Colleges, survey offices and site security teams need a folding camera quadcopter that one person can carry, open by hand in about two minutes without tools, and fly over a site to map it or watch it. Today they haul rigid craft that fill a car boot, or use small sealed ones that carry no payload and can't be taken apart in class. Ours must be easy to repair and teach from. It flies outdoors in dry weather and lands on grass, gravel and tarmac.

It must carry equipment that customers already own:
- battery pack: 22.2 V, 4.5 Ah, 48 × 170 × 33 mm, 640 g, XT90 plug
- flight controller: 50 × 68 mm base, 39.5 mm high
- satellite receiver with compass: 51 × 40 × 20 mm
- video link: 67 × 40 × 10 mm

We are a small aircraft-model and drone firm with a general workshop for metal, plastics and sheet, printers and an assembly bench. Contract machinists, moulders, foundries, sheet-metal shops, laminate dealers, circuit-board houses and the hobby electronics trade are all within reach.

| Need | Target or limit |
|---|---|
| Volume | 200 a year |
| Size class | 650 mm |
| Mass ready to fly, no payload | at most 2.7 kg |
| Payload under the craft | 1.8 kg in flight, 40 N static |
| Lift at full power | 23 N at each rotor |
| Hover on one pack, no payload | 18 minutes |
| Folded, propellers and pack on | fits a 350 mm cube |
| Camera view | straight down to 20° above level; 120° to each side; horizon held in a 25° bank |
| Ground clearance under the camera, wherever it looks | at least 15 mm |
| Works cost, complete | at most 2,200 euro |

**Design reasoning**

**What the lift asks for**

With 1.8 kg of payload on a craft of about 2.4 kg I have 4.2 kg, or 41 N, in the air. Four rotors at 23 N give 92 N, 2.2 times that, which is a fair reserve for gusts.

Hover time sets the propeller. The pack holds 22.2 × 4.5 = 100 Wh, of which I use 80. I estimate 265 W in hover with 381 mm propellers, so 80 / 265 = 0.30 h, or 18 minutes. Ideal hover power goes with one over the diameter, so 254 mm propellers would need about 400 W and land after 12. I take 381 mm. The shafts come out about 680 mm apart on the diagonal, and neighbouring discs clear each other by about 97 mm.

At 23 N one disc of 0.114 m² needs about 210 W ideally and some 320 W at the shaft. At about 7,000 rpm that is 0.44 N·m. A bought 4006 outrunner of 380 rpm/V gives 0.5 N·m peak at 20 A and 0.3 lasting. Hover with full payload needs about 0.2, so direct drive will do. Four times 20 A is 80 A, within the pack's 112 A, the XT90's 90 A and the power board's 100 A. Each speed controller is good for 40 A.

**Folding without hanging the thrust on a latch**

Each arm reaches 231 mm from its pivot to the motor's rim, and neighbouring pivots are 187 mm apart. Arms that swing sideways along the body would overlap and need two levels. So they fold straight down, by 94.5°. The folded craft, blades swung up along the arms, measures about 280 × 290 × 305 mm. The price is that the arms hang below the feet, so the craft must be lifted to fold it.

Downward folding also puts thrust on solid metal. At the pivot it makes 23 × 0.209 = 4.8 N·m. The socket's tail presses this onto a shoulder in the fork, 11 mm inboard: about 440 N on two lands of roughly 2.1 × 2.6 mm, or 40 MPa in aluminium. The latch carries only the arm's weight and landings. In a 10 g landing, about 0.16 kg at the arm's end asks 3.3 N·m, or 270 N on a pin 12 mm from the pivot.

That pin is 5 mm stainless steel and slides in level slots over the tail. The arm rises by 4.5°, so pin and tail form a shallow wedge that takes up play. The wedge is sensitive: 0.1 mm of height moves the pin 1.3 mm. I hold the slot roofs to ±0.05, the tail to ±0.03 and the pin to h9. Together that is 0.11 mm, or 1.4 mm of travel, and the slots leave 1.5. At worst that keeps only 0.008 mm of height for wear, so the slots must get longer, by a length still to be worked out. The spring pushes with 4 N shut and 7 N open, so one thumb can draw it. Folded, the pin slides under two hooks on the tail and locks the arm there too.

**A frame of two plates**

At a fork's plate screws the moment is 23 × 0.24 = 5.5 N·m. One 2 mm plate with a 25 mm tab would see 5,500 / 16.7 = 330 MPa in bending. Two plates with the 25 mm high forks between them turn it into a push and a pull of about 200 N, and leave a bay for the electronics.

Stiffness decides the sheet and tube. The arm tube sees 23 × 179 / 166 = 25 MPa at the socket, which phenolic laminate would bear at a fraction of carbon's price. But at 8 GPa the arm's end would rise 23 × (179³ − 49³) / (3 × 8,000 × 1,331) = 4 mm. That would put the arm near 30 Hz, below the rotors' 60 Hz in hover, so every start would pass through resonance. Plates, trays and tubes are therefore carbon-epoxy, about nine times stiffer, which makes it 0.5 mm and about 90 Hz. I keep to stock sizes, 2 mm plate and 16 × 14 mm tube. Carbon's dust is harmful, so it is cut wet or under extraction. Carbon also conducts, so insulating films lie above and below the power board, and it blocks radio, so the deck that carries the receivers is phenolic.

Payload hangs from the battery tray. With 40 N on its four payload holes, the section through the rear pair sees 725 N·mm on 40 mm³, or 18 MPa.

The controller's upper case stands through a window in the top plate. The satellite receiver goes on a deck 35 mm above that plate, which puts its compass about 60 mm over the power leads. The pack sits 42 mm aft to balance the camera and video link at the nose. The legs splay by 22°, so the feet stand 173 mm apart across instead of 91.

**A steady camera that can look down**

The view needs three axes. All three meet in the camera, so small direct-drive motors suffice: even 0.12 kg hanging 1 mm off an axis asks 0.0012 N·m, against 0.012 lasting. A geared servo would add backlash. Arm and yoke are milled aluminium, for stiffness. Four hollow silicone dampers of 0.5 N/mm each carry the gimbal at about 20 Hz, a third of the rotors' speed in hover. A post with a washer through the lid catches it if a damper tears.

**Making 200 a year**

Forks, sockets, motor mounts and hubs are milled or turned from 6061. Castings would still need their fits machined. The gimbal's shells, covers and caps are printed in nylon powder, because at 200 sets a year the cost limit won't bear a mould for each. Leg and camera mounts are printed ABS. The blades do get two moulds, at 800 of each hand a year, because a thin twisted aerofoil needs a smooth, repeatable surface. Bought folding propellers would spare those moulds, and I'd price them first if cost runs over.

**Leads, assembly and service**

Three 2.8 mm phase leads run from plugs at each speed controller through a grommet in the fork and a rubber liner in the socket. Inside the tube they lie in waves, which take up the slack of folding. Gimbal leads pass through the hollow motor shafts and lie in open channels under covers.

Socket and motor mount are bonded to the tube in a fixture that sets the motor square to the pivot; the cross bolts are a second hold. Hinges go on the bottom plate first, then legs, power board, trays, gimbal, flight controller and top plate with its deck. The propellers go on last. Each hinge has four screws in the top plate but three in the bottom one: the leg mount would cover a fourth, and the top plate and that leg would have to come off to reach it. Three share the 200 N at under 90 N each. With its phase leads unplugged and seven screws out, a hinge slides outward from between the plates. The speed controllers' feeds are soldered, so changing one means taking the board out. That misses the easy repair the brief asks for: the feeds must get plugs. Only 15 mm lie between a feed's pad and its controller, too little for a plug, its socket and the slack to part them, so I have yet to work out a new layout of board and controllers. If tape alone held the video link and let go in flight, the link would fall on whoever is below. So a cable tie also holds it to the camera mount, through windows in the mount's rim and above the reach of the gimbal's lid, and another ties the satellite receiver, taped likewise, to its deck.

**Check against the brief**

Two tests hold up the craft's release for flight: the arms' resonance and the control link's range. The feed plugs and longer latch and pitch slots, which the model that follows doesn't have, and the buyer's answers on the camera's view and the aircraft's class must be settled before it is sold.

- Size class: met, at about 680 mm on the diagonal.
- Mass: 2.44 kg by estimate against 2.7, too close to call met; to be weighed.
- Payload: 40 N static makes 18 MPa in the tray; the spacers, screws and bottom plate above it are to be tested. In flight, 1.8 kg is within the rotors' lift but is to be tested on this frame. Take-off mass is then 4.24 kg, over the 4 kg of the European C2 class; staying under it leaves less than 1.56 kg. I ask the buyer which class it is to be sold in. Hover falls to about 8 minutes.
- Lift of 23 N per rotor: met by estimate in strength. In thrust it isn't shown that the motor holds 7,000 rpm under load, so that is to be measured on a stand. I estimate 50 MPa in the top plate beside a hinge, which would leave phenolic little margin; carbon-epoxy bears several times that. The arm's 90 Hz is for the tube alone; hinge and plates lower it. It is above hover without payload, but still crossed on the way to full power at 7,000 / 60 = 117 Hz. With full payload each rotor hovers at 10.4 N and 117 × √(10.4 / 23) = 79 Hz, which is close below it, so to be tested with and without payload; if they meet, tube or hinge must get stiffer. I won't clear the craft for flight until that is done and, since carbon blocks radio, the control link's range is tested too.
- Hover time: 18 minutes by estimate, with nothing spare; to be tested.
- Folded size: met, about 280 × 290 × 305 mm.
- Camera view: met in yaw and roll travel, each axis taken alone, with 135° to each side and 30° of roll. The pitch travel, 90° down to 25° up, is enough only while the craft is level: tilted over 5° toward the view it can't look 20° up, and tilted away from it, not straight down. The yoke's pitch slot must get longer. Missed in sight near 120° to the side, where a front leg crosses the middle of the picture, and near 60° to the side at 20° up, where a front motor and its propeller do; for such shots the pilot must turn the craft. A clear view would take a camera hung much lower, longer legs to keep it off the ground, and a front pair that swings away, so I ask the buyer: will turning the craft do?
- Ground clearance: met, 21 mm at the worst angle.
- Opening in two minutes without tools: no step needs a tool; the time is to be tested.
- Works cost: not costed; parts and labour are to be priced against the 2,200 euro before release. Printed shells serve it; the carbon that flight needs works against it.
- Volume: 200 a year suits these processes.
- Landing on grass, gravel and tarmac: not shown. The printed leg mounts' strength is to be worked out first, then landings tried on all three.

design.py (build123d, millimetres) builds the pieces and their assembly, and ends with product, the parts list, where each made piece names the folder of its shop programs. Its other words: bodies: what moves as one, the first standing still; joins: how the copies of a body hold; joints: a tree, each at 0 in the pose drawn; stops: copies that meet at the end of a range; springs: their two ends; cables: drawn only; order: each copy with the way it comes from, and how far; show: about six seconds of the product at work; carries: the load of its use; yearly: how many are made in a year; spec: the ratings, loads, sizes and flows of such a product; drives: what moves each axis; tools: tool points with their payload; balances: it walks, flies, swims or balances; tolerances: datums, sizes and fits that matter, by piece. Part 1 of 3:

FILE: design.py
"""Folding-arm carbon quadcopter of the 650 mm class, with gimbal camera. The nose points to -y."""

import math

from build123d import *


CARBON, PHENOLIC = "carbon fibre laminate", "phenolic laminate"

# Holes
CLEAR = {2: 2.4, 2.5: 2.8, 3: 3.3}
PITCH = {2: 0.4, 2.5: 0.45, 3: 0.5, 6: 1.0}
PILOT_D = 1.7  # for 2.2 thread-forming screws
NUT_TRAP = 5.8  # across flats, for ISO 10511 M3
DRILL_POINT = 140
LEAD_IN = 0.3

# Centre frame
PLATE_T, PLATE_W, PLATE_L = 2, 120, 200
PLATE_BOW = 12
PLATE_CORNER = 3
TAB_REACH = 118
BASE_Z = 112
FORK_H = FORK_W = 25
FLOOR_Z = BASE_Z + PLATE_T
AXIS_Z = FLOOR_Z + FORK_H / 2
ROOF_Z = FLOOR_Z + FORK_H
TOP_Z = ROOF_Z + PLATE_T
WINDOW = (53, 45)
SLOT_W = 3
SPACER_D, SPACER_L = 6, 10
TRAY = (68, 62)
TRAY_Z = FLOOR_Z + SPACER_L
TRAY_HOLES = (58, 52)
BAY = (67, 140)
BAY_Y = 24
BAY_Z = BASE_Z - SPACER_L - PLATE_T
BAY_HOLES = (58, 128)
PAYLOAD_HOLES = (58, 60)  # beside the pack, about the centre of mass
POST_D, POST_L, POST_THREAD = 6.5, 35, 6
DECK = (67, 44)
DECK_Y = 43.5
DECK_Z = TOP_Z + POST_L
DECK_HOLES = (58, 29)
BUTTON_AT, BUTTON_D = (41, 0), 8

# Arm hinge; x runs outward from the pivot
ARM_ANGLES = (315, 225, 135, 45)
PIVOT_R = 132
DIHEDRAL = 4.5
FOLD = 90 + DIHEDRAL
FORK_BACK, FORK_NOSE = -42, 9
FORK_GAP, GAP_BACK, GAP_CORNER = 18.2, -20, 3.2
FORK_SCREWS_X, FORK_SCREWS = -31, (16, 17)
FORK_THREAD, FORK_DRILL = 7, 8.5
FORK_POCKET, FORK_POCKET_DEPTH = (10, 17), 6
SHOULDER_Z = -8  # the tail bears here under thrust
WIRE_WAY_D, WIRE_WAY_Z, GROMMET_BORE, GROMMET_GRIP = 9, -5, 7.4, 0.3
PIVOT_D, PIVOT_PLAY, PIVOT_THREAD = 5, 0.03, 7
WASHER_SEAT_D, WASHER_SEAT = 8, 0.8
PIVOT_L = FORK_W - 2 * WASHER_SEAT
LATCH_X, LATCH_Z, LATCH_D = -12, 4, 5
LATCH_TRAVEL, LATCH_WEAR, LATCH_PLAY = 5.3, 1.5, 0.1  # the pin wedges on; the slot has room for tolerance and wear
LATCH_SLOT_Z = LATCH_Z - LATCH_PLAY / 2
LATCH_L = FORK_W + 0.4
WAIST_D, WAIST_L = 4.4, 5.4  # the spring's seat
STUD_L, RELIEF_D, RELIEF_L = 4.5, 2.3, 1
KNOB_D, KNOB_L, KNOB_NECK, KNOB_NECK_L = 10.5, 6, 9.5, 1.5
SPRING_D, SPRING_WIRE, SPRING_L, SPRING_FREE, SPRING_COILS = 4.6, 0.5, 21.5, 30, 16
SPRING_X = LATCH_X - WAIST_D / 2 - SPRING_L
SET_SCREW_L, SET_THREAD = 6, 8
SOCKET_D, SOCKET_W, SOCKET_END = 19, 18, 30
COLLAR_D, COLLAR_L, COLLAR_EDGE = 22, 5, 1
TAIL_R, EYE_R, TAIL_SLOT, TAIL_SLOT_END = 14.5, 7, 9.4, 10
TAIL_D, TAIL_TAPER = 28, 6  # the blank at the tail
TAIL_TOP = LATCH_Z * math.cos(math.radians(DIHEDRAL)) - LATCH_X * math.sin(math.radians(DIHEDRAL)) - LATCH_D / 2
HOOK_W, HOOK_PLAY, SLIT_END = 2, 0.2, -13  # a hook on each ear swings through a slit in the shoulder; the latch pin drops under it when the arm is folded
HOOK_X = -LATCH_Z - LATCH_D / 2 - LATCH_PLAY
SLIT_Y, SLIT_W = (TAIL_SLOT + HOOK_W) / 2, HOOK_W + 2 * HOOK_PLAY
THROAT_D, THROAT_END = 14, 8.5
LINER_BORE, LINER_X, LINER_L = 12, 9, 8  # rubber over the edges of throat and tube

# Tubes, 16 x 14, cut from stock lengths
TUBE_D, TUBE_WALL = 16, 1
TUBE_SEAT = 16.2  # leaves a bond line of 0.05 to 0.15 round a tube of 15.9 to 16.1
ARM_L, ARM_START, BOLT_INSET = 170, 11, 10
ARM_END = ARM_START + ARM_L

# Motor mount; x runs outward from the motor's axis
MOTOR_X, MOTOR_Z = 209, 4
MOUNT_W, MOUNT_CORNER = 20, 8
MOUNT_MOUTH, MOUNT_SHOULDER, MOUNT_THROAT = -49, -26, 13
MOUNT_SEAT_END = ARM_END - MOTOR_X
MOUNT_BOLT_X = MOUNT_SEAT_END - BOLT_INSET
MOUNT_EDGE = 1
PLATFORM_D, PLATFORM_UNDER, PLATFORM_EDGE = 42, 0, 2
PLATFORM_ARC = math.degrees(math.atan2(MOUNT_W / 2, MOUNT_SHOULDER) - math.acos(PLATFORM_D / 2 / math.hypot(MOUNT_W / 2, MOUNT_SHOULDER)))
KEEL_NOSE, KEEL_Z = 14.5, -5.5
KEEL_POCKET, KEEL_POCKET_X = (32, 8), -6
TROUGH, TROUGH_X, TROUGH_Z = (13, 10), -19.5, 1.8  # for the motor's leads
MOTOR_PCD = 25
MOTOR_SEAT_Z, MOTOR_HEAD_D, CLIP_HOLE_D = 1, 6.2, 10

# Motor 4006, 380 rpm/V; z runs up from its base
MOTOR_D, MOTOR_H, SHAFT_D = 44, 19.5, 4
RING_Z, RING_H = 4.2, 9.5
RING_WALL = 1.2  # the steel behind the N42SH magnets
BASE_THREAD = 3.7
CORE_D, CORE_Z, CORE_H, TEETH, POLES = 38.6, 6.2, 5.5, 12, 14
TOOTH_W, COIL_W = 3, 5.7  # the core is stacked from 0.2 electrical steel
BEARING_D, BEARING_H, BEARING_TUBE, BEARING_Z = 9, 4, 12, (0.5, 8.6)
PROP_SCREWS = 15

# Propeller, 15 x 5.5 inch, folding
PROP_D = 381
PROP_ANGLES = (86, 92, 95, 100)
BLADE_X, ROOT_D, ROOT_T, NECK_L = 23, 16, 4.5, 6
HUB_T, HUB_D, HUB_BAR, HUB_END = 3, 21, 10, 15
BOSS_D, BOSS_PLAY, ROOT_PLAY = 6, 0.08, 0.2  # hub and cap bear the root's moment, the boss its pull
WAVE_SEAT_D, WAVE_SEAT = 11.4, 0.5  # the wave spring lies in the hub, and holds the root against the cap as the thrust does
HUB_H = HUB_T + ROOT_PLAY + ROOT_T
ROOT_Z = HUB_H - ROOT_T / 2
STOP_X, STOP = 13, (10, 3)
CAP_T, CAP_BOSS_D, CAP_BOSS_H, CAP_SLOT = 2, 9, 1, (20, 4)
STOP_REACH = math.hypot(BLADE_X - STOP_X, (STOP[0] - STOP[1]) / 2)
BLADE_SWING = round(180 - math.degrees(math.acos((BLADE_X - STOP_X) / STOP_REACH) + math.asin((ROOT_D + STOP[1]) / 2 / STOP_REACH)), 1)
BLADE_CAMBER = 0.04
BLADE_NOSE = 0.6  # the round nose, as a share of the thickness
BLADE_WALL, BLADE_BEVEL, BLADE_LAND = 0.85, 0.8, 0.3  # the trailing edge runs out from the thinnest wall that fills the mould
# distance from the pivot, leading edge, trailing edge, pitch angle, thickness
BLADE_ROWS = ((28, 11, -21, 21, 3.2), (51, 11.5, -20.5, 17, 2.7), (74, 11, -18.5, 13, 2.3), (97, 9.5, -16, 10.5, 1.9),
              (120, 7.5, -12.5, 9, 1.6), (144, 5, -8, 7.5, 1.3), (PROP_D / 2 - BLADE_X, 1, -3, 6.5, 1.0))
# share of the chord, share of the thickness
AEROFOIL = ((0, 0), (0.07, 0.6), (0.2, 0.95), (0.36, 0.98), (0.56, 0.78), (0.78, 0.42), (1, 0))

# Legs; lengths run down the leg from the bottom plate
LEG_X, LEG_Y, LEG_SPLAY = 45.5, 70, 22
LEG_L, LEG_START, LEG_BOLT = 100, 5, 16
SLEEVE_W, SLEEVE_L, SLEEVE_SEAT, SLEEVE_SPOT = 22, 25, 16.2, 1
FLANGE, FLANGE_T, FLANGE_HOLES, FLANGE_TRAP = (24, 40), 6, 29, 2
FLANGE_BOLT_X = -4  # inboard of the leg, where the bolts have the longer lever in a landing
FOOT_D, FOOT_GRIP, FOOT_BORE = 21, 13, 15.6
FOOT_START = LEG_START + LEG_L - FOOT_GRIP
FOOT_BALL = (BASE_Z - FOOT_D / 2) / math.cos(math.radians(LEG_SPLAY)) - FOOT_START

# Camera mount and gimbal
GIMBAL_Y, GIMBAL_Z, GIMBAL_YAW = -115, 47, 6
NOSE_W, NOSE_FRONT, NOSE_BACK, NOSE_H, NOSE_T, NOSE_WALL = 64, -27, 31, 9, 3.5, 2
NOSE_BOLTS = (20, 25)
DAMPERS = (44, 34)
DAMPER_D, DAMPER_H, DAMPER_NECK, DAMPER_LIP, DAMPER_WEB = 10, 5.5, 4.5, 7, 1.5
DAMPER_WALL, DAMPER_BULGE, DAMPER_BORE = 0.9, 2.2, 2.6  # 0.5 N/mm each: the gimbal swings at 20 Hz, a third of the rotors' speed in hover
LID_Z = BASE_Z - NOSE_T - DAMPER_H - DAMPER_WEB
DROP_POST_D, DROP_COLLAR_D, DROP_PLAY, DROP_TRAP, DROP_WASHER = 7, 12, 1.5, 6, (15, 3.2, 1)  # the anti-drop post, clear of the lid in flight
DROP_Z = LID_Z - DROP_PLAY
GM_D, GM_H, GM_BORE, GM_PCD, GM_PLATE = 18, 7.5, 4.5, 11, 2.5  # gimbal motor: three M2 on an 11 circle at each end, round a pilot
GM_PILOT, GM_PILOT_H, GM_LEADS_X, GM_LEADS_D = 6, 0.8, -5.8, 3.6  # the stator's leads leave its face between two screws
PAD_D, PAD_T, PAD_FLOOR, PAD_ROOM, PAD_BLEND = 19, 5.5, 1.8, 15.6, 4.2
CHANNEL_W, CHANNEL_DEPTH, CHANNEL_END, CHANNEL_RUN = 5, PAD_T - PAD_FLOOR, 7, (10, 7)  # open along the outside of each link, from pad to pad
COVER_W, COVER_T, COVER_TONGUE = 7, 0.9, 0.6
CLIP_T, CLIP_Z, CLIP_BARB, CLIP_ROOM = 0.9, (0.75, 2.15), 0.5, 2.4  # the caps' sprung arms
CLIP_LIP, CLIP_GROOVE_D = CLIP_Z[0] + 0.05, PAD_ROOM + 2 * CLIP_BARB + 0.3
BARB_BACK = math.tan(math.radians(30))  # a barb has 45 degrees to push it on and 60 to pull it off
STOP_PIN_D, PIN_SEAT = 2.5, 2.48
YAW_RANGE, YAW_STOP, YAW_PIN, YAW_PIN_L, LUG_R, LUG_H = 135, 140, (-5.2, 11.5), 12, (10.5, 15), 3  # a pin in the arm meets a lug under the bowl
CAMERA_D, CAMERA_FLAT, CAMERA_BACK, CAMERA_CORNER, SHELL_WALL = 34, 14, 14, 7, 1.4
SEAM_Y, SNOUT_Y, SNOUT_D, SNOUT_L, LENS_D = -10, -19.5, 15.6, 3, 12
BEZEL_D, BEZEL_L, PANE_D, PANE_T, APERTURE = 18, 5, 14, 1, 12
SENSOR_W, SENSOR_T, SENSOR_Y = 19, 3, 7.5  # the module stands on the thick back wall, which cools it and balances the lens
SENSOR_SCREWS, SHELL_SCREWS = [(s * 7.3, s * 7.3) for s in (-1, 1)], [(0, s * 12.3) for s in (-1, 1)]
HEAD_SEAT_D, ACCESS_D = 4.6, 4.2
YOKE_IN = CAMERA_FLAT + GM_H
YOKE_OUT = YOKE_IN + PAD_T
YOKE_H, YOKE_BEND = 11, 9
ARM_BACK = YOKE_OUT + GM_H
ARM_UNDER, ARM_W, ARM_BEND = 22.5, 15, 7
ARM_TOP, ARM_REAR = ARM_UNDER + PAD_T, ARM_BACK + PAD_T
POD, POD_Z, POD_CORNER = (24, 26), 2.5, 6
ROLL_STOP, ROLL_PIN_X, ROLL_PIN_L, ROLL_PIN_SEAT = 35, 6.5, 14, 4  # two pins in the pod meet the yoke's top
ROLL_PIN_Z = ((YOKE_H + STOP_PIN_D) / 2 + ROLL_PIN_X * math.sin(math.radians(ROLL_STOP))) / math.cos(math.radians(ROLL_STOP))
PITCH_SLOT, PITCH_SLOT_W, PITCH_PIN_R, PITCH_PIN_L = (-93, 26), 2.4, 6.2, 10  # a screw in the drum runs in a slot of the yoke, and stops 2 degrees further
BOWL_Z = GIMBAL_Z + ARM_TOP + GM_H
BOWL_D, BOWL_H, SAUCER_D, SAUCER_H = 47, LID_Z - BOWL_Z, 39, 5
LID_PCD, DRIVER_PCD, DRIVER_D, DRIVER_Z, DRIVER_T = 39, 27, 40, 9, 1.2
CARD_Y, CARD_Z, SCOOP_R, SCOOP = -20.5, DRIVER_Z - 0.9, 8, 1.3  # the mouth of a microSD socket; the card ends flush with the bowl, in a scoop for the finger
INLET_ANGLE, INLET, INLET_R = 186, (5.2, 9.5, 4.2), 19.3  # the gimbal's plug, JST GH of six ways
INLET_Z = DRIVER_Z + DRIVER_T + INLET[2] / 2
VENT_ANGLE, VENT_Z = 222, 3.4
SOCKET_ROW, SOCKET_PLACES = 7, (-2, 2.5, 7)  # on the driver, for the pitch, roll and yaw motors
IDLER_D, IDLER_BORE, IDLER_H, IDLER_SEAT = 7, 3, 3, 7.2  # a 683 bearing; it is bonded last, in line with the pitch motor
DRUM_X, DRUM_LAND, DRUM_PILOT, DRUM_WALL = YOKE_IN - 1, (4.3, 0.3), 5, 3
DRUM_L = DRUM_X - CAMERA_FLAT

# Electrics
TAPE = (20, 30, 1)
BOARD, BOARD_T, BOARD_CORNER, BOARD_LIFT, BOARD_HOLES = (46, 92), 1.6, 3, 1, (37, 70)
BOARD_Z = FLOOR_Z + BOARD_LIFT
BOARD_TOP = BOARD_Z + BOARD_T
FILM_T, TRAY_FILM = 0.2, (46, 46)
ESC_PAD_X, ESC_PAD_Y = 18.7, (8, 17)  # minus, plus; the leads lie flat on their pads
PACK_PAD = (7.5, 39)
OUTLET, CAMERA_OUTLET, OUTLET_X = (10.8, 7, 4.3), (8.3, 7, 4.3), 12  # JST GH: six ways for 5 V and four for 12 V, so that they can't be swapped
ESC, ESC_AT = (24, 40, 8), (46, 21)
BULLET_D, BULLET_L, BULLET_SLEEVE, BULLET_Z, BULLET_X = 3.5, 6, (4.6, 6), 4.4, (-4.8, 0, 4.8)
CARRIER, CUBE_W, CUBE_H = (50, 68, 11), 38.5, 28.5
CARRIER_Z = TRAY_Z + PLATE_T + TAPE[2]
PLUG, PLUG_AT = (4.5, 11, 11), (-22.5, -10)
GNSS, RADIO, LINK = (51, 40, 20), (32, 22, 4), (67, 40, 10)
LINK_Y = GIMBAL_Y + NOSE_FRONT + LINK[1] / 2
XT90, XT90_Y, XT90_SCREWS = (22, 20, 11), 92, 30
PACK, PACK_Y, PAD = (48, 170, 33), 42, (46, 110, 3)  # the pad stands 1.35 proud of the tray's screws
BALANCE_PLUG = (17.5, 4, 7.5)  # JST XH, for the charger; it is parked on the pack's end
STRAP_W, STRAP_T, STRAP_Y = 20, 1.2, (-10, 60)
TIE, TIE_HEAD = (3.6, 1.2), (4.5, 6.5, 6)  # cable ties, which hold video link and satellite receiver if their tape lets go
LINK_TIE_Y, DECK_TIE_Y = -9, 6.5  # from the yaw axis, between dampers and post; from the deck's middle, behind the radio receiver

UP = (Align.CENTER, Align.CENTER, Align.MIN)
DOWN = (Align.CENTER, Align.CENTER, Align.MAX)


def corners(size, at=(0, 0)):
    """The four corners of a rectangular pattern."""
    return [(at[0] + sx * size[0] / 2, at[1] + sy * size[1] / 2) for sx, sy in ((1, -1), (-1, -1), (-1, 1), (1, 1))]


def polar(radius, angle):
    return radius * math.cos(math.radians(angle)), radius * math.sin(math.radians(angle))


def circle_of(diameter, count, start=0):
    return [polar(diameter / 2, start + 360 * k / count) for k in range(count)]


def point_length(d):
    """Length of a drill's point."""
    return d / 2 / math.tan(math.radians(DRILL_POINT / 2))


def bore(d, at, way, depth, point=False, lead=0):
    """Sinks a hole into the part in hand, with a drill's point or a lead-in if asked."""
    mouth = Plane(at, z_dir=way)
    with Locations(mouth):
        Cylinder(d / 2, depth, align=UP, mode=Mode.SUBTRACT)
        if lead:
            Cone(d / 2 + lead, d / 2, lead, align=UP, mode=Mode.SUBTRACT)
    if point:
        with Locations(mouth.offset(depth)):
            Cone(d / 2, 0, point_length(d), align=UP, mode=Mode.SUBTRACT)


def tapped(size, at, way, thread, drilled):
    """A blind tapped hole."""
    bore(size - PITCH[size], at, way, drilled, point=True)
    bore(size, at, way, thread)


def turned(profile, axis=Axis.Z, mode=Mode.ADD):
    """Revolves a profile of (radius, place along the axis) into the part in hand."""
    plane = {"X": Plane.YX, "Y": Plane.XY, "Z": Plane.XZ}["XYZ"[list(axis.direction).index(1)]]
    with BuildSketch(plane) as section:
        with BuildLine():
            Polyline(*profile, close=True)
        make_face()
    revolve(section.sketch, axis, mode=mode)


def sectors(profile, starts, arc):
    """Revolves a profile of (radius, height) part of the way round z, from each of these angles."""
    for start in starts:
        with BuildSketch(Plane.XZ.rotated((0, 0, start))) as section:
            Polygon(*profile, align=None)
        revolve(section.sketch, Axis.Z, arc)


def oblong(r0, r1, z0, z1):
    return [(r0, z0), (r1, z0), (r1, z1), (r0, z1)]


def holes(d, places):
    with Locations(*places):
        Circle(d / 2, mode=Mode.SUBTRACT)


# ---------------------------------------------------------------- centre frame

FORK_HOLES = [(Rot(0, 0, a) * Pos(PIVOT_R + x, y)).position for a in ARM_ANGLES for x, y in corners(FORK_SCREWS, (FORK_SCREWS_X, 0))]
# A leg mount would hide the fourth lower screw of each hinge
LOWER_FORK_HOLES = [hole for hole in FORK_HOLES if math.hypot(abs(hole.X) - LEG_X, abs(hole.Y) - LEG_Y) > FLANGE[0]]
LEG_HOLES = [(x, y + s * FLANGE_HOLES / 2) for x, y in corners((2 * (LEG_X + FLANGE_BOLT_X), 2 * LEG_Y)) for s in (-1, 1)]
NOSE_HOLES = [(s * NOSE_BOLTS[0] / 2, GIMBAL_Y + NOSE_BOLTS[1]) for s in (-1, 1)]
XT90_HOLES = [(s * XT90_SCREWS / 2, XT90_Y) for s in (-1, 1)]


def plate_outline(hinge_holes):
    """What the two main plates share: bowed ends, four tabs and the hinges' holes."""
    radius = ((PLATE_W / 2) ** 2 + PLATE_BOW**2) / (2 * PLATE_BOW)
    with BuildSketch() as outline:
        Rectangle(PLATE_W, PLATE_L + 2)
        for s in (-1, 1):
            with Locations((0, s * (PLATE_L / 2 - radius))):
                Circle(radius, mode=Mode.INTERSECT)
        with PolarLocations(TAB_REACH / 2, 4, ARM_ANGLES[-1]):
            Rectangle(TAB_REACH, FORK_W)
        fillet(outline.vertices(), PLATE_CORNER)
        holes(CLEAR[2.5], hinge_holes)
    return outline.sketch


def make_bottom_plate():
    with BuildPart() as plate:
        with BuildSketch():
            add(plate_outline(LOWER_FORK_HOLES))
            holes(CLEAR[3], corners(TRAY_HOLES) + corners(BAY_HOLES, (0, BAY_Y)) + corners(BOARD_HOLES) + LEG_HOLES + NOSE_HOLES + XT90_HOLES)
            # spare patterns for stacks and payloads
            holes(CLEAR[3], corners((20, 20)) + corners((30.5, 30.5)) + corners((30, 16), (0, 56)) + corners((40, 20), (0, -62)))
            Circle(7, mode=Mode.SUBTRACT)
            with Locations((0, 73)):
                SlotOverall(18, 9, mode=Mode.SUBTRACT)
            # slots for cable ties
            with Locations(*[(s * x, 0) for s in (-1, 1) for x in (42, 50)], *corners((2 * 35, 2 * 58))):
                SlotOverall(9, SLOT_W, rotation=90, mode=Mode.SUBTRACT)
        extrude(amount=PLATE_T)
    return plate.part


def make_top_plate():
    with BuildPart() as plate:
        with BuildSketch():
            add(plate_outline(FORK_HOLES))
            RectangleRounded(*WINDOW, 4, mode=Mode.SUBTRACT)
            holes(CLEAR[3], corners(DECK_HOLES, (0, DECK_Y)))
            # spare patterns for a mast and a radio
            holes(CLEAR[3], corners((14, 14), (0, 77)) + corners((32, 76)) + [(-13, -31), (13, -31), (0, -63)])
            holes(BUTTON_D + 0.2, [BUTTON_AT])
        extrude(amount=PLATE_T)
    return plate.part


def make_controller_tray():
    with BuildPart() as tray:
        with BuildSketch() as outline:
            Rectangle(*TRAY)
            with Locations((0, TRAY[1] / 2), (0, -TRAY[1] / 2)):
                Rectangle(40, 16, mode=Mode.SUBTRACT)
            fillet(outline.vertices(), 3)
            holes(CLEAR[3], corners(TRAY_HOLES))
            with Locations(*[(s * TRAY_HOLES[0] / 2, 0) for s in (-1, 1)]):
                SlotOverall(22, SLOT_W, rotation=90, mode=Mode.SUBTRACT)
        extrude(amount=PLATE_T)
    return tray.part


def make_battery_tray():
    with BuildPart() as tray:
        with BuildSketch() as outline:
            Rectangle(*BAY)
            with Locations(*[(s * BAY[0] / 2, y - BAY_Y) for s in (-1, 1) for y in STRAP_Y]):
                Rectangle(BAY[0] - PACK[0], STRAP_W + 8, mode=Mode.SUBTRACT)
            fillet(outline.vertices(), 3)
            holes(CLEAR[3], corners(BAY_HOLES) + corners(PAYLOAD_HOLES, (0, -BAY_Y)))
        extrude(amount=PLATE_T)
    return tray.part


def make_deck():
    with BuildPart() as deck:
        with BuildSketch():
            RectangleRounded(*DECK, 4)
            holes(CLEAR[3], corners(DECK_HOLES))
            # slots for the satellite receiver's tie
            with Locations(*[(s * (GNSS[0] + TIE[1]) / 2, DECK_TIE_Y) for s in (-1, 1)]):
                SlotOverall(7, SLOT_W, rotation=90, mode=Mode.SUBTRACT)
        extrude(amount=PLATE_T)
    return deck.part


def rod_profile(d, length):
    r = d / 2
    return [(0, 0), (r - LEAD_IN, 0), (r, LEAD_IN), (r, length - LEAD_IN), (r - LEAD_IN, length), (0, length)]


def make_spacer():
    with BuildPart() as spacer:
        turned(rod_profile(SPACER_D, SPACER_L))
        bore(3, (0, 0, 0), (0, 0, 1), SPACER_L)
    return spacer.part


def make_deck_post():
    with BuildPart() as post:
        turned(rod_profile(POST_D, POST_L))
        tapped(3, (0, 0, 0), (0, 0, 1), POST_THREAD, POST_THREAD + 2)
        tapped(3, (0, 0, POST_L), (0, 0, -1), POST_THREAD, POST_THREAD + 2)
    return post.part


# ---------------------------------------------------------------- arm


def make_hinge_fork():
    h, w = FORK_H / 2, FORK_W / 2
    with BuildPart() as fork:
        with BuildSketch(Plane.XZ) as side:
            Polygon((FORK_BACK, -h), (FORK_NOSE - 5, -h), (FORK_NOSE - 1, -6), (FORK_NOSE, h - 3), (FORK_NOSE - 3, h), (FORK_BACK, h), align=None)
            fillet(side.vertices(), 1.5)
        extrude(amount=w, both=True)
        # the gap for the socket; what stays under its inner end is the shoulder
        for back, floor in ((GAP_BACK, SHOULDER_Z), (-SOCKET_D / 2, -h)):
            with BuildSketch(Plane.XY.offset(floor)):
                with Locations((back, 0)):
                    RectangleRounded(50, FORK_GAP, GAP_CORNER, align=(Align.MIN, Align.CENTER))
            extrude(amount=FORK_H, mode=Mode.SUBTRACT)
        with BuildSketch(Plane.XY.offset(-h)):
            with Locations(*[(SLIT_END / 2, s * SLIT_Y) for s in (-1, 1)]):
                SlotCenterToCenter(-SLIT_END, SLIT_W)
        extrude(amount=h + SHOULDER_Z, mode=Mode.SUBTRACT)
        with BuildSketch(Plane.XZ):
            with Locations((LATCH_X + (LATCH_WEAR - LATCH_TRAVEL) / 2, LATCH_SLOT_Z)):
                SlotCenterToCenter(LATCH_TRAVEL + LATCH_WEAR, LATCH_D + LATCH_PLAY)
        extrude(amount=w, both=True, mode=Mode.SUBTRACT)
        bore(PIVOT_D, (0, w, 0), (0, -1, 0), FORK_W)
        for s in (-1, 1):
            bore(WASHER_SEAT_D, (0, s * w, 0), (0, -s, 0), WASHER_SEAT)
            with BuildSketch(Plane.XZ.offset(s * w)):
                with Locations((FORK_SCREWS_X, 0)):
                    RectangleRounded(*FORK_POCKET, GAP_CORNER)
            extrude(amount=-s * FORK_POCKET_DEPTH, mode=Mode.SUBTRACT)
            for x, y in corners(FORK_SCREWS, (FORK_SCREWS_X, 0)):
                tapped(2.5, (x, y, s * h), (0, 0, -s), FORK_THREAD, FORK_DRILL)
        bore(WIRE_WAY_D, (FORK_BACK, 0, WIRE_WAY_Z), (1, 0, 0), -FORK_BACK - SOCKET_D / 2, lead=LEAD_IN)
        bore(6 - PITCH[6], (FORK_BACK, 0, LATCH_Z), (1, 0, 0), GAP_BACK - FORK_BACK)
        bore(6, (FORK_BACK, 0, LATCH_Z), (1, 0, 0), SET_THREAD)
    return fork.part


def socket_profile():
    """Radius and place along the arm of the turned blank."""
    r, c, collar = SOCKET_D / 2, COLLAR_D / 2, SOCKET_END - COLLAR_L
    return [(0, -TAIL_R - 0.5), (TAIL_D / 2, -TAIL_R - 0.5), (TAIL_D / 2, 0), (r, TAIL_TAPER), (r, collar), (c - COLLAR_EDGE, collar), (c, collar + COLLAR_EDGE),
            (c, SOCKET_END - COLLAR_EDGE), (c - COLLAR_EDGE, SOCKET_END), (0, SOCKET_END)]


def tail_side(hook):
    """The socket from the side: the latch pin wedges on the tail's top, and its underside lies on the shoulder. With the hook, the pin locks it folded too."""
    lean, edge = math.radians(DIHEDRAL), COLLAR_D / 2 + 1
    under = lambda x: (x * math.cos(lean) + SHOULDER_Z * math.sin(lean), SHOULDER_Z * math.cos(lean) - x * math.sin(lean))
    toe, heel = (-math.sqrt(TAIL_R**2 - TAIL_TOP**2), TAIL_TOP), [under(-math.sqrt(TAIL_R**2 - SHOULDER_Z**2))]
    if hook:
        heel = [(HOOK_X, SHOULDER_Z / math.cos(lean) - HOOK_X * math.tan(lean)), (HOOK_X, -math.sqrt(TAIL_R**2 - HOOK_X**2))]
    with BuildSketch() as side:
        with BuildLine():
            FilletPolyline(toe, (-EYE_R, TAIL_TOP), (-3, EYE_R - 1), (EYE_R + 2, edge), radius=GAP_CORNER)
            Polyline((EYE_R + 2, edge), (SOCKET_END, edge), (SOCKET_END, -edge), (EYE_R + 2, -edge))
            FilletPolyline((EYE_R + 2, -edge), under(2.5), *heel, radius=GAP_CORNER)
            ThreePointArc(heel[-1], (-TAIL_R, 0), toe)
        make_face()
    return side.sketch


def make_hinge_socket():
    with BuildPart() as socket:
        extrude(Plane.XZ * tail_side(False), amount=TAIL_D, both=True)
        extrude(Plane.XZ * tail_side(True), amount=TAIL_SLOT / 2 + HOOK_W, both=True)
        turned(socket_profile(), Axis.X, Mode.INTERSECT)
        # flats between the fork's cheeks and under the cross bolt
        for s in (-1, 1):
            with Locations((SOCKET_END - COLLAR_L, s * (SOCKET_W / 2 + 3), 0)):
                Box(50, 6, TAIL_D, align=(Align.MAX, Align.CENTER, Align.CENTER), mode=Mode.SUBTRACT)
        with Locations((TAIL_SLOT_END, 0, 0)):
            Box(40, TAIL_SLOT, TAIL_D + 2, align=(Align.MAX, Align.CENTER, Align.CENTER), mode=Mode.SUBTRACT)
        bore(THROAT_D, (SOCKET_END, 0, 0), (-1, 0, 0), SOCKET_END - THROAT_END, point=True)
        bore(TUBE_SEAT, (SOCKET_END, 0, 0), (-1, 0, 0), SOCKET_END - ARM_START, lead=LEAD_IN)
        bore(PIVOT_D, (0, SOCKET_W / 2, 0), (0, -1, 0), SOCKET_W)
        bore(CLEAR[2.5], (ARM_START + BOLT_INSET, SOCKET_W / 2, 0), (0, -1, 0), SOCKET_W)
    return socket.part


def make_pivot_pin():
    with BuildPart() as pin:
        turned(rod_profile(PIVOT_D - PIVOT_PLAY, PIVOT_L))
        tapped(3, (0, 0, 0), (0, 0, 1), PIVOT_THREAD, PIVOT_THREAD + 2)
        tapped(3, (0, 0, PIVOT_L), (0, 0, -1), PIVOT_THREAD, PIVOT_THREAD + 2)
    return pin.part


def make_latch_pin():
    r, end = LATCH_D / 2, LATCH_L / 2
    half = [(WAIST_D / 2, WAIST_L / 2), (r, WAIST_L / 2), (r, end), (RELIEF_D / 2, end), (RELIEF_D / 2, end + RELIEF_L), (1.5, end + RELIEF_L),
            (1.5, end + STUD_L - LEAD_IN), (1.5 - LEAD_IN, end + STUD_L), (0, end + STUD_L)]
    with BuildPart() as pin:
        turned([(u, -v) for u, v in half[::-1]] + half)
    return pin.part


def knob_profile():
    r = KNOB_D / 2
    return [(0, 0), (KNOB_NECK / 2, 0), (KNOB_NECK / 2, KNOB_NECK_L), (r, KNOB_NECK_L + 1.2), (r, KNOB_L - 0.8), (r - 0.8, KNOB_L), (0, KNOB_L)]


def make_latch_knob():
    with BuildPart() as knob:
        turned(knob_profile())
        bore(3, (0, 0, 0), (0, 0, 1), KNOB_L)
    return knob.part


def ring(outer, inner, height):
    with BuildPart() as part:
        Cylinder(outer / 2, height, align=UP)
        Cylinder(inner / 2, height, align=UP, mode=Mode.SUBTRACT)
    return part.part


def make_grommet():
    """Lines the fork's wire way."""
    r, length = (WIRE_WAY_D + GROMMET_GRIP) / 2, GAP_BACK - FORK_BACK
    with BuildPart() as grommet:
        turned([(GROMMET_BORE / 2, -length), (r, -length), (r, 0), (r + 0.8, 0), (r + 0.8, 1), (GROMMET_BORE / 2, 1)])
    return grommet.part


def make_throat_liner():
    """Stands out of the socket's throat, so that the leads of a folded arm bend over rubber, on a radius of 8.5 or more."""
    with BuildPart() as liner:
        add(ring(THROAT_D + GROMMET_GRIP, LINER_BORE, LINER_L))
        fillet(liner.edges().filter_by(GeomType.CIRCLE).group_by(SortBy.RADIUS)[0], 0.8)
    return liner.part


def make_latch_spring():
    return ring(SPRING_D, SPRING_D - 2 * SPRING_WIRE, SPRING_L)


ARM_HOLES = ((BOLT_INSET, CLEAR[2.5]), (ARM_L - BOLT_INSET, CLEAR[3]))
LEG_TUBE_HOLES = ((LEG_BOLT - LEG_START, CLEAR[3]),)


def tube(length, cross_holes):
    with BuildPart() as part:
        with BuildSketch(Plane.YZ):
            Circle(TUBE_D / 2)
            Circle(TUBE_D / 2 - TUBE_WALL, mode=Mode.SUBTRACT)
        extrude(amount=length)
        for x, d in cross_holes:
            bore(d, (x, TUBE_D / 2, 0), (0, -1, 0), TUBE_D)
    return part.part


def make_arm_tube():
    return tube(ARM_L, ARM_HOLES)


def platform_outline():
    """The motor's seat, running back into the socket."""
    w = MOUNT_W / 2
    x, y = polar(PLATFORM_D / 2, PLATFORM_ARC)
    with BuildSketch() as outline:
        with BuildLine():
            Polyline((x, y), (MOUNT_SHOULDER, w), (MOUNT_SHOULDER, -w), (x, -y))
            ThreePointArc((x, -y), (PLATFORM_D / 2, 0), (x, y))
        make_face()
    return outline.sketch


def make_motor_mount():
    w = MOUNT_W / 2
    with BuildPart() as mount:
        # socket and keel: one rounded bar with a round nose
        with BuildSketch(Plane.YZ.offset(MOUNT_MOUTH)):
            RectangleRounded(MOUNT_W, MOUNT_W, MOUNT_CORNER)
        extrude(amount=KEEL_NOSE - w - MOUNT_MOUTH)
        chamfer(mount.faces().sort_by(Axis.X)[0].edges(), MOUNT_EDGE)
        with BuildSketch(Plane.XZ) as nose:
            with Locations((KEEL_NOSE - w, 0)):
                Rectangle(w, MOUNT_W, align=(Align.MIN, Align.CENTER))
            fillet(nose.vertices().group_by(Axis.X)[-1], MOUNT_CORNER)
        revolve(axis=Axis((KEEL_NOSE - w, 0, 0), (0, 0, 1)))
        for z, align in ((MOTOR_Z, Align.MIN), (KEEL_Z, Align.MAX)):
            with Locations((MOUNT_SHOULDER, 0, z)):
                Box(60, 30, 10, align=(Align.MIN, Align.CENTER, align), mode=Mode.SUBTRACT)
        extrude(Plane.XY.offset(PLATFORM_UNDER) * platform_outline(), amount=MOTOR_Z - PLATFORM_UNDER, dir=(0, 0, 1))
        # the bevel under the rim, which runs out round at both ends
        rim, reach = PLATFORM_D / 2 + 0.5, PLATFORM_EDGE + 0.5
        with BuildSketch(Plane.XZ.rotated((0, 0, -PLATFORM_ARC))):
            Polygon((rim - reach, PLATFORM_UNDER), (rim, PLATFORM_UNDER), (rim, PLATFORM_UNDER + reach), align=None)
        revolve(axis=Axis.Z, revolution_arc=2 * PLATFORM_ARC, mode=Mode.SUBTRACT)
        with Locations(*[(*polar(rim, s * PLATFORM_ARC), PLATFORM_UNDER) for s in (-1, 1)]):
            Cone(reach - 0.02, 0, reach - 0.02, align=UP, mode=Mode.SUBTRACT)
        bore(TUBE_SEAT, (MOUNT_MOUTH, 0, 0), (1, 0, 0), MOUNT_SEAT_END - MOUNT_MOUTH, lead=LEAD_IN)
        bore(MOUNT_THROAT, (MOUNT_MOUTH, 0, 0), (1, 0, 0), MOUNT_SHOULDER - MOUNT_MOUTH, point=True)
        bore(CLEAR[3], (MOUNT_BOLT_X, w, 0), (0, -1, 0), MOUNT_W)
        with BuildSketch(Plane.XY.offset(KEEL_Z)):
            with Locations((KEEL_POCKET_X, 0)):
                SlotOverall(*KEEL_POCKET)
        extrude(amount=PLATFORM_UNDER - KEEL_Z, mode=Mode.SUBTRACT)
        with BuildSketch(Plane.XY.offset(TROUGH_Z)):
            with Locations((TROUGH_X, 0)):
                RectangleRounded(*TROUGH, 2.2)
        extrude(amount=MOTOR_Z - TROUGH_Z, mode=Mode.SUBTRACT)
        bore(CLIP_HOLE_D, (0, 0, KEEL_Z), (0, 0, 1), MOTOR_Z - KEEL_Z)
        for x, y in circle_of(MOTOR_PCD, 4, 45):
            bore(MOTOR_HEAD_D, (x, y, KEEL_Z), (0, 0, 1), MOTOR_SEAT_Z - KEEL_Z)
            bore(CLEAR[3], (x, y, KEEL_Z), (0, 0, 1), MOTOR_Z - KEEL_Z)
    return mount.part


# ---------------------------------------------------------------- motor, a bought unit


def make_motor_base():
    r = MOTOR_D / 2 - 0.2
    with BuildPart() as base:
        turned([(r - 3, 0), (r - 0.8, 0), (r, 2), (r, RING_Z - 0.4), (r - 1.5, RING_Z - 0.4), (r - 3, 2)])
        # vents; the one toward the arm passes the leads
        with PolarLocations(r, 4):
            Box(14, 15, 2.2, align=UP, mode=Mode.SUBTRACT)
        with PolarLocations(r / 2, 4, 45):
            Box(r - 3, 6, 2.2, align=UP)
        with PolarLocations(MOTOR_PCD / 2, 4, 45):
            Cylinder(3, BASE_THREAD, align=UP)
        Cylinder(BEARING_TUBE / 2, BEARING_Z[1] + BEARING_H, align=UP)
        bore(BEARING_D - 1.5, (0, 0, 0), (0, 0, 1), MOTOR_H)
        bore(BEARING_D, (0, 0, 0), (0, 0, 1), BEARING_Z[0] + BEARING_H)
        bore(BEARING_D, (0, 0, BEARING_Z[1]), (0, 0, 1), BEARING_H)
        for x, y in circle_of(MOTOR_PCD, 4, 45):
            bore(3, (x, y, 0), (0, 0, 1), BASE_THREAD)
    return base.part


def make_motor_core():
    with BuildPart() as core:
        with BuildSketch(Plane.XY.offset(CORE_Z)):
            Circle(CORE_D / 2)
            Circle(CORE_D / 2 - 1.3, mode=Mode.SUBTRACT)
            with PolarLocations(CORE_D / 2, TEETH, 180 / TEETH):
                Rectangle(5, 1.8, mode=Mode.SUBTRACT)
            with PolarLocations(CORE_D / 4, TEETH):
                Rectangle(CORE_D / 2 - 1, TOOTH_W)
            Circle(10.5)
            Circle(BEARING_TUBE / 2, mode=Mode.SUBTRACT)
        extrude(amount=CORE_H)
    return core.part


def make_motor_winding():
    with BuildPart() as winding:
        for k in range(TEETH):
            with BuildSketch(Plane.YZ.rotated((0, 0, 360 * k / TEETH)).offset(11)):
                with Locations((0, CORE_Z + CORE_H / 2)):
                    RectangleRounded(COIL_W, CORE_H + 3, 1.8)
                    Rectangle(TOOTH_W, CORE_H, mode=Mode.SUBTRACT)
            extrude(amount=6.4)
        # the links between the coils
        turned([(13, CORE_Z - 2.1), (16, CORE_Z - 2.1), (16, CORE_Z - 1), (13, CORE_Z - 1)])
    return winding.part


def make_motor_bearing():
    return ring(BEARING_D, SHAFT_D + 0.04, BEARING_H)


def make_motor_magnet_ring():
    r = MOTOR_D / 2 - RING_WALL
    with BuildPart() as rotor:
        turned([(r, RING_Z), (MOTOR_D / 2, RING_Z), (MOTOR_D / 2, RING_Z + RING_H), (r, RING_Z + RING_H)])
        with Locations((0, 0, CORE_Z - 0.5)):
            with PolarLocations(CORE_D / 2 + 0.25, POLES):
                Box(1.7, 7, CORE_H + 1, align=(Align.MIN, Align.CENTER, Align.MIN))
    return rotor.part


def make_motor_bell():
    r, z = MOTOR_D / 2, RING_Z + RING_H
    with BuildPart() as bell:
        turned([(SHAFT_D / 2, MOTOR_H - 6), (10, MOTOR_H - 6), (10, z + 0.8), (r - 3, z + 0.5), (r - 2.5, z), (r, z), (r, z + 0.6), (r - 1.5, z + 1.6),
                (10, z + 2.8), (10, MOTOR_H), (SHAFT_D / 2, MOTOR_H)])
        with BuildSketch(Plane.XY.offset(z)) as vents:
            Circle(r - 3.2)
            Circle(11.5, mode=Mode.SUBTRACT)
            with PolarLocations(r / 2, 6):
                Rectangle(r, 3.5, mode=Mode.SUBTRACT)
            fillet(vents.vertices(), 1.5)
        extrude(amount=4, mode=Mode.SUBTRACT)
        for x, y in circle_of(PROP_SCREWS, 2, 90):
            bore(2.5, (x, y, MOTOR_H), (0, 0, -1), 6)
    return bell.part


def make_motor_shaft():
    """The shaft, with the washer and circlip under the lower bearing."""
    r, z = SHAFT_D / 2, BEARING_Z[0]
    with BuildPart() as shaft:
        turned([(0, z - 2), (r, z - 2), (r, z - 1), (3.5, z - 1), (3.5, z - 0.4), (2.8, z - 0.4), (2.8, z), (r, z),
                (r, MOTOR_H + HUB_T), (r - LEAD_IN, MOTOR_H + HUB_T + LEAD_IN), (0, MOTOR_H + HUB_T + LEAD_IN)])
    return shaft.part


# ---------------------------------------------------------------- propeller

PIVOTS = ((BLADE_X, 0), (-BLADE_X, 0))


def hub_outline(centre_d):
    with BuildSketch() as outline:
        Rectangle(2 * BLADE_X, HUB_BAR)
        with Locations(*PIVOTS):
            Circle(HUB_END / 2)
        if centre_d:
            Circle(centre_d / 2)
        fillet(outline.vertices().filter_by(lambda v: abs(abs(v.Y) - HUB_BAR / 2) < 0.01), 3.5)
    return outline.sketch


def make_hub():
    with BuildPart() as hub:
        extrude(hub_outline(HUB_D), amount=HUB_T)
        for x, y in PIVOTS:
            bore(WAVE_SEAT_D, (x, y, HUB_T), (0, 0, -1), WAVE_SEAT)
        with BuildSketch():
            with Locations(*PIVOTS):
                Circle((BOSS_D - BOSS_PLAY) / 2)
            with Locations((STOP_X, 0), (-STOP_X, 0)):
                SlotOverall(*STOP, rotation=90)
        extrude(amount=HUB_H)
        bore(SHAFT_D + 0.05, (0, 0, 0), (0, 0, 1), HUB_T, lead=LEAD_IN)
        for x, y in circle_of(PROP_SCREWS, 2, 90):
            bore(CLEAR[2.5], (x, y, 0), (0, 0, 1), HUB_T)
        for x, y in PIVOTS:
            bore(3, (x, y, 0), (0, 0, 1), HUB_H)
    return hub.part


def make_hub_cap():
    with BuildPart() as cap:
        extrude(hub_outline(0), amount=CAP_T)
        with Locations(*PIVOTS):
            Cylinder(CAP_BOSS_D / 2, CAP_T + CAP_BOSS_H, align=UP)
        with BuildSketch():
            SlotOverall(*CAP_SLOT)
            with Locations(*PIVOTS):
                Circle(CLEAR[3] / 2)
        extrude(amount=CAP_T + CAP_BOSS_H, mode=Mode.SUBTRACT)
    return cap.part


def make_friction_washer():
    return ring(11, BOSS_D + 0.4, WAVE_SEAT + ROOT_PLAY + 0.2)


NECK_ROW = (NECK_L, ROOT_D / 2, -ROOT_D / 2, 0, ROOT_T)


def camber_point(row, share, hand):
    """The point of a section's mean line at that share of its chord. hand 1 turns anticlockwise from above."""
    x, lead, trail, angle, _ = row
    y = lead + (trail - lead) * share
    arch = BLADE_CAMBER * (lead - trail) * 4 * share * (1 - share) if angle else 0
    return Vector(x, hand * y, (y - lead / 3) * math.tan(math.radians(angle)) + arch)


def blade_section(row, hand):
    """Upper side, trailing edge, lower side and nose; the neck is a plain rectangle."""
    _, lead, trail, angle, thick = row
    nose, wall, land = (BLADE_NOSE * thick, BLADE_WALL, BLADE_LAND) if angle else (thick, thick, thick)
    start, end = nose / 2 / (lead - trail) if angle else 0, 1 - BLADE_BEVEL / (lead - trail)
    half = lambda s, t: (t * thick + (1 - t) * (nose if s < 0.3 else wall)) / 2
    upper, lower = ([camber_point(row, start + s * (end - start), hand) + Vector(0, 0, side * half(s, t)) for s, t in AEROFOIL] for side in (1, -1))
    shares = [s for s, _ in AEROFOIL]
    top, bottom = Edge.make_spline(upper, parameters=shares), Edge.make_spline(lower[::-1], parameters=[1 - s for s in shares[::-1]])
    edge = [upper[-1], *(camber_point(row, 1, hand) + Vector(0, 0, side * land / 2) for side in (1, -1)), lower[-1]]
    front = Edge.make_spline([lower[0], camber_point(row, 0, hand), upper[0]], [bottom % 1, Vector(0, 0, 1), top % 0]) if angle else Edge.make_line(lower[0], upper[0])
    return Face(Wire([top, *map(Edge.make_line, edge, edge[1:]), bottom, front]))


def blade(hand):
    with BuildPart() as part:
        Cylinder(ROOT_D / 2, ROOT_T)
        Box(NECK_L, ROOT_D, ROOT_T, align=(Align.MIN, Align.CENTER, Align.CENTER))
        loft([blade_section(row, hand) for row in (NECK_ROW, BLADE_ROWS[0])])
        loft([blade_section(row, hand) for row in BLADE_ROWS])
        bore(BOSS_D, (0, 0, -ROOT_T / 2), (0, 0, 1), ROOT_T, lead=LEAD_IN)
    return part.part


def make_blade_ccw():
    return blade(1)


def make_blade_cw():
    return blade(-1)


# ---------------------------------------------------------------- legs

DOWN_LEG = Rot(0, 90 - LEG_SPLAY, 0)  # x runs down the leg


def make_leg_mount():
    along = Plane(DOWN_LEG * Location(Plane.YZ))
    with BuildPart() as mount:
        with BuildSketch(along.offset(-5)):
            RectangleRounded(SLEEVE_W, SLEEVE_W, 7)
        extrude(amount=SLEEVE_L + 5)
        split(bisect_by=Plane.XY, keep=Keep.BOTTOM)
        with BuildSketch():
            RectangleRounded(*FLANGE, 7)
        extrude(amount=-FLANGE_T)
        bore(SLEEVE_SEAT, along.origin + along.z_dir * SLEEVE_L, -along.z_dir, SLEEVE_L - LEG_START, lead=LEAD_IN)
        bore(CLEAR[3], along.z_dir * LEG_BOLT + Vector(0, SLEEVE_W / 2, 0), (0, -1, 0), SLEEVE_W)
        # the cross bolt's head lies in a spot face, and its nut in a trap
        bore(7, along.z_dir * LEG_BOLT + Vector(0, SLEEVE_W / 2, 0), (0, -1, 0), SLEEVE_SPOT)
        with BuildSketch(Plane(DOWN_LEG * Pos(LEG_BOLT, -SLEEVE_W / 2, 0) * Rot(90, 0, 0))):
            RegularPolygon(NUT_TRAP / 2, 6, major_radius=False)
        extrude(amount=-SLEEVE_SPOT, mode=Mode.SUBTRACT)
        for s in (-1, 1):
            bore(CLEAR[3], (FLANGE_BOLT_X, s * FLANGE_HOLES / 2, 0), (0, 0, -1), FLANGE_T)
            with BuildSketch(Plane.XY.offset(-FLANGE_T)):
                with Locations((FLANGE_BOLT_X, s * FLANGE_HOLES / 2)):
                    RegularPolygon(NUT_TRAP / 2, 6, major_radius=False)
            extrude(amount=FLANGE_TRAP, mode=Mode.SUBTRACT)
    return mount.part


def make_leg_tube():
    return tube(LEG_L, LEG_TUBE_HOLES)


def make_foot():
    """A rubber end cap, drawn 0.2 into the tube that it grips."""
    with BuildPart() as foot:
        Cylinder(FOOT_D / 2, FOOT_BALL, align=UP)
        with Locations((0, 0, FOOT_BALL)):
            Sphere(FOOT_D / 2, 0, 90, align=UP)
        bore(FOOT_BORE, (0, 0, 0), (0, 0, 1), FOOT_GRIP, lead=0.6)
    return foot.part


# ---------------------------------------------------------------- gimbal


def make_camera_mount():
    """Its origin lies on the yaw axis, in its top face."""
    length, middle = NOSE_BACK - NOSE_FRONT, (NOSE_BACK + NOSE_FRONT) / 2
    bolts = [(x, y - GIMBAL_Y) for x, y in NOSE_HOLES]
    with BuildPart() as mount:
        with BuildSketch():
            with Locations((0, middle)):
                RectangleRounded(NOSE_W, length, 6)
        extrude(amount=-NOSE_H)
        with BuildSketch(Plane.XY.offset(-NOSE_T)):
            with Locations((0, middle)):
                RectangleRounded(NOSE_W - 2 * NOSE_WALL, length - 2 * NOSE_WALL, 6 - NOSE_WALL)
            with Locations(*[(x, NOSE_FRONT) for x, _ in corners(DAMPERS)[:2]]):
                Rectangle(7, 4 * NOSE_WALL)
        extrude(amount=-NOSE_H, mode=Mode.SUBTRACT)
        with BuildSketch(Plane.XY.offset(-NOSE_T)):
            with Locations(*bolts):
                Circle(5)
                RegularPolygon(NUT_TRAP / 2, 6, major_radius=False, mode=Mode.SUBTRACT)
        extrude(amount=-FLANGE_TRAP)
        for x, y in bolts:
            bore(CLEAR[3], (x, y, 0), (0, 0, -1), NOSE_T)
        for x, y in corners(DAMPERS):
            bore(DAMPER_NECK, (x, y, 0), (0, 0, -1), NOSE_T)
            bore(DAMPER_LIP + 0.6, (x, y, 0), (0, 0, -1), NOSE_T - DAMPER_WEB)
        # the anti-drop post: the lid floats between its collar and the washer on its end
        for d, end in ((DROP_COLLAR_D, LID_Z + DAMPER_WEB + DROP_PLAY), (DROP_POST_D, DROP_Z)):
            Cylinder(d / 2, BASE_Z - end, align=DOWN)
        bore(CLEAR[3], (0, 0, 0), (0, 0, -1), BASE_Z - DROP_Z)
        with BuildSketch():
            RegularPolygon(NUT_TRAP / 2, 6, major_radius=False)
        extrude(amount=-DROP_TRAP, mode=Mode.SUBTRACT)
        # windows in the rim for the video link's tie
        with Locations(*[(s * NOSE_W / 2, LINK_TIE_Y, -NOSE_T) for s in (-1, 1)]):
            Box(4 * NOSE_WALL, 5, 2, align=DOWN, mode=Mode.SUBTRACT)
        # ways for the lid's screws and their driver
        for x, y in circle_of(LID_PCD, 4, 45):
            bore(6, (x, y, 0), (0, 0, -1), NOSE_T)
    return mount.part

def make_damper():
    """A thin hollow ball between two buttons."""
    neck, lip, seat, top = DAMPER_NECK / 2, DAMPER_LIP / 2, DAMPER_H / 2, DAMPER_H / 2 + DAMPER_WEB
    half = [(lip - 0.2, 1.5), (lip - 0.2, seat), (neck, seat), (neck, top), (lip - 0.3, top), (neck, top + 1.3), (DAMPER_BORE / 2, top + 1.3), (DAMPER_BORE / 2, 1.5)]
    with BuildPart() as damper:
        turned([(u, -v) for u, v in half[::-1]] + half)
        for wall, mode in ((0, Mode.ADD), (DAMPER_WALL, Mode.SUBTRACT)):
            with BuildSketch(Plane.XZ) as ball:
                with Locations((DAMPER_BORE / 2, 0)):
                    Rectangle((DAMPER_D - DAMPER_BORE) / 2 - wall, 2 * (DAMPER_BULGE - wall), align=(Align.MIN, Align.CENTER))
                fillet(ball.vertices().group_by(Axis.X)[-1], DAMPER_BULGE - wall - 0.05)
            revolve(axis=Axis.Z, mode=mode)
    return damper.part


def make_gimbal_lid():
    with BuildPart() as lid:
        with BuildSketch() as outline:
            Circle(BOWL_D / 2)
            for x, y in corners(DAMPERS):
                with Locations((x / 2, y / 2)):
                    SlotCenterToCenter(math.hypot(x, y), 10.5, rotation=math.degrees(math.atan2(y, x)))
            holes(DAMPER_NECK, corners(DAMPERS))
            holes(CLEAR[2], circle_of(LID_PCD, 4, 45))
            holes(DROP_POST_D + 2 * DROP_PLAY, [(0, 0)])
        extrude(amount=DAMPER_WEB)
        # a register in the bowl's mouth, between its bosses
        with BuildSketch():
            Circle(BOWL_D / 2 - SHELL_WALL - 0.25)
            Circle(BOWL_D / 2 - 2 * SHELL_WALL, mode=Mode.SUBTRACT)
            holes(12, circle_of(LID_PCD, 4, 45))
        extrude(amount=-1.5)
    return lid.part


def motor_holes(face, stator, play=0):
    """The pilot and three screw holes of a gimbal motor that stands on this face, and a stator's lead hole; one screw lies along its x."""
    bore(GM_PILOT + play, face.origin, -face.z_dir, PAD_FLOOR)
    for x, y in circle_of(GM_PCD, 3):
        bore(CLEAR[2], face.from_local_coords((x, y, 0)), -face.z_dir, PAD_FLOOR)
    if stator:
        bore(GM_LEADS_D, face.from_local_coords((GM_LEADS_X, 0, 0)), -face.z_dir, PAD_FLOOR)


def cap_seat(face, depth):
    """Hollows a pad from its back, with the groove that its cap snaps into."""
    back = face.offset(-PAD_T)
    bore(PAD_ROOM, back.origin, face.z_dir, depth)
    bore(CLIP_GROOVE_D, back.offset(CLIP_LIP).origin, face.z_dir, CLIP_ROOM - CLIP_LIP)


def motor_pad(face, stator):
    """Hollows a pad behind the face that carries a motor: room for screw heads and leads."""
    cap_seat(face, PAD_T - PAD_FLOOR)
    motor_holes(face, stator)


# The faces that the motors stand on, about the camera's centre; z points into the motor
YAW_STATOR = Plane((0, 0, BOWL_Z - GIMBAL_Z), (0, -1, 0), (0, 0, -1))
YAW_ROTOR = Plane((0, 0, ARM_TOP), (0, -1, 0), (0, 0, 1))
ROLL_STATOR = Plane((0, ARM_BACK, 0), (0, 0, -1), (0, -1, 0))
ROLL_ROTOR = Plane((0, YOKE_OUT, 0), (-1, 0, 0), (0, 1, 0))
PITCH_STATOR = Plane((YOKE_IN, 0, 0), (0, -1, 0), (-1, 0, 0))
PITCH_ROTOR = Plane((CAMERA_FLAT, 0, 0), (0, -1, 0), (1, 0, 0))
IDLER = Plane((-YOKE_IN, 0, 0), (0, -1, 0), (1, 0, 0))
DRUM = Plane((-CAMERA_FLAT, 0, 0), (0, 1, 0), (-1, 0, 0))
DRUM_SCREWS = circle_of(GM_PCD, 3)[1:]
# The outside of each link, from its first motor's axis: how far out its second leg lies, how far its first, and the radius between them
ARM_CORNER, YOKE_CORNER = (ARM_REAR, ARM_TOP, ARM_BEND + PAD_T), (YOKE_OUT, YOKE_OUT, YOKE_BEND + PAD_T)


def bowl_body(wall, floor):
    r, s = BOWL_D / 2 - wall, SAUCER_D / 2 - wall
    with BuildPart() as body:
        with BuildSketch(Plane.XZ) as section:
            Polygon((0, floor), (s - 1, floor), (s, SAUCER_H - 0.6 + wall), (r, SAUCER_H + 1.5 + wall), (r, BOWL_H), (0, BOWL_H), align=None)
            fillet(section.vertices().filter_by(lambda v: v.X > 1 and v.Y < floor + 0.1), 3 - wall)
            fillet(section.vertices().filter_by(lambda v: v.X > r - 0.1 and v.Y < BOWL_H - 1), 3 - wall)
        revolve(axis=Axis.Z)
    return body.part


def make_gimbal_bowl():
    with BuildPart() as bowl:
        add(bowl_body(0, 0))
        add(bowl_body(SHELL_WALL, PAD_FLOOR), mode=Mode.SUBTRACT)
        # the wall is thicker behind the card's scoop
        with Locations((0, CARD_Y - 0.4, 0)):
            backing = Box(BOWL_D, 5, CARD_Z + 6, align=(Align.CENTER, Align.MAX, Align.MIN), mode=Mode.PRIVATE)
        add(backing & bowl_body(SHELL_WALL / 2, PAD_FLOOR))
        with Locations(*[(x, y, SAUCER_H + 2) for x, y in circle_of(LID_PCD, 4, 45)]):
            Cylinder(2.9, BOWL_H - SAUCER_H - 2, align=UP)
        with Locations(*[(x, y, 1) for x, y in circle_of(DRIVER_PCD, 3, 90)]):
            Cylinder(2.5, DRIVER_Z - 1, align=UP)
        for x, y in circle_of(LID_PCD, 4, 45):
            bore(PILOT_D, (x, y, BOWL_H), (0, 0, -1), 6.5)
        for x, y in circle_of(DRIVER_PCD, 3, 90):
            bore(PILOT_D, (x, y, DRIVER_Z), (0, 0, -1), 6.5)
        motor_holes(Plane((0, 0, 0), YAW_STATOR.x_dir, YAW_STATOR.z_dir), True, 0.2)
        with Locations(Rot(0, 0, INLET_ANGLE) * Pos(BOWL_D / 2, 0, INLET_Z)):
            Box(6, INLET[1] + 0.8, INLET[2] + 0.8, mode=Mode.SUBTRACT)
        spare = 180 - YAW_STOP - math.degrees(math.asin(STOP_PIN_D / 2 / math.hypot(*YAW_PIN)))
        sectors(oblong(*LUG_R, -LUG_H, 0), [180 + math.degrees(math.atan2(YAW_PIN[1], YAW_PIN[0])) - spare], 2 * spare)
        # the memory card's slot, in its scoop
        with BuildSketch(Plane.XZ.offset(BOWL_D / 2)):
            with Locations((0, CARD_Z)):
                SlotOverall(13, 2.2)
        extrude(amount=-5.5, mode=Mode.SUBTRACT)
        with Locations((0, SCOOP - BOWL_D / 2 - SCOOP_R, CARD_Z)):
            Cylinder(SCOOP_R, BOWL_D, rotation=(0, 90, 0), mode=Mode.SUBTRACT)
        for d, depth in ((3.6, 1), (2, 4)):
            bore(d, (*polar(SAUCER_D / 2 + 0.2, VENT_ANGLE), VENT_Z), (*polar(-1, VENT_ANGLE), 0), depth)
    return bowl.part


def round_the_corner(corner, out, start, end):
    """A line that runs so far outside a link, from start on its first leg to end on its second."""
    u, v, radius = (size + out for size in corner)
    with BuildLine() as line:
        FilletPolyline((start, v), (u, v), (u, end), radius=radius)
    return line.wire()


def channel_axis(corner):
    """The centres of the arcs that form a channel's floor and its two ends."""
    return round_the_corner(corner, CHANNEL_END - CHANNEL_DEPTH, *CHANNEL_RUN)


def channel(corner, plane):
    """Cuts a link's cable channel into the part in hand."""
    extrude(plane * Face(channel_axis(corner).offset_2d(CHANNEL_END)), amount=CHANNEL_W / 2, both=True, mode=Mode.SUBTRACT)


def channel_cover(corner, plane):
    """A strip from the motor's rim to the cap's, with a tongue in the channel."""
    u, v, radius = corner
    with BuildPart() as cover:
        for inner, width in ((0, COVER_W), (-COVER_TONGUE, CHANNEL_W - 0.3)):
            with BuildSketch(plane):
                RectangleRounded(2 * (u + COVER_T), 2 * (v + COVER_T), radius + COVER_T)
                RectangleRounded(2 * (u + inner), 2 * (v + inner), radius + inner, mode=Mode.SUBTRACT)
                with Locations((PAD_D / 2 + 0.3, PAD_D / 2 + 0.3)):
                    Rectangle(u, v, align=Align.MIN, mode=Mode.INTERSECT)
            extrude(amount=width / 2, both=True)
    return cover.part


def make_arm_cover():
    return channel_cover(ARM_CORNER, Plane.YZ)


def make_yoke_cover():
    return channel_cover(YOKE_CORNER, Plane.XY)
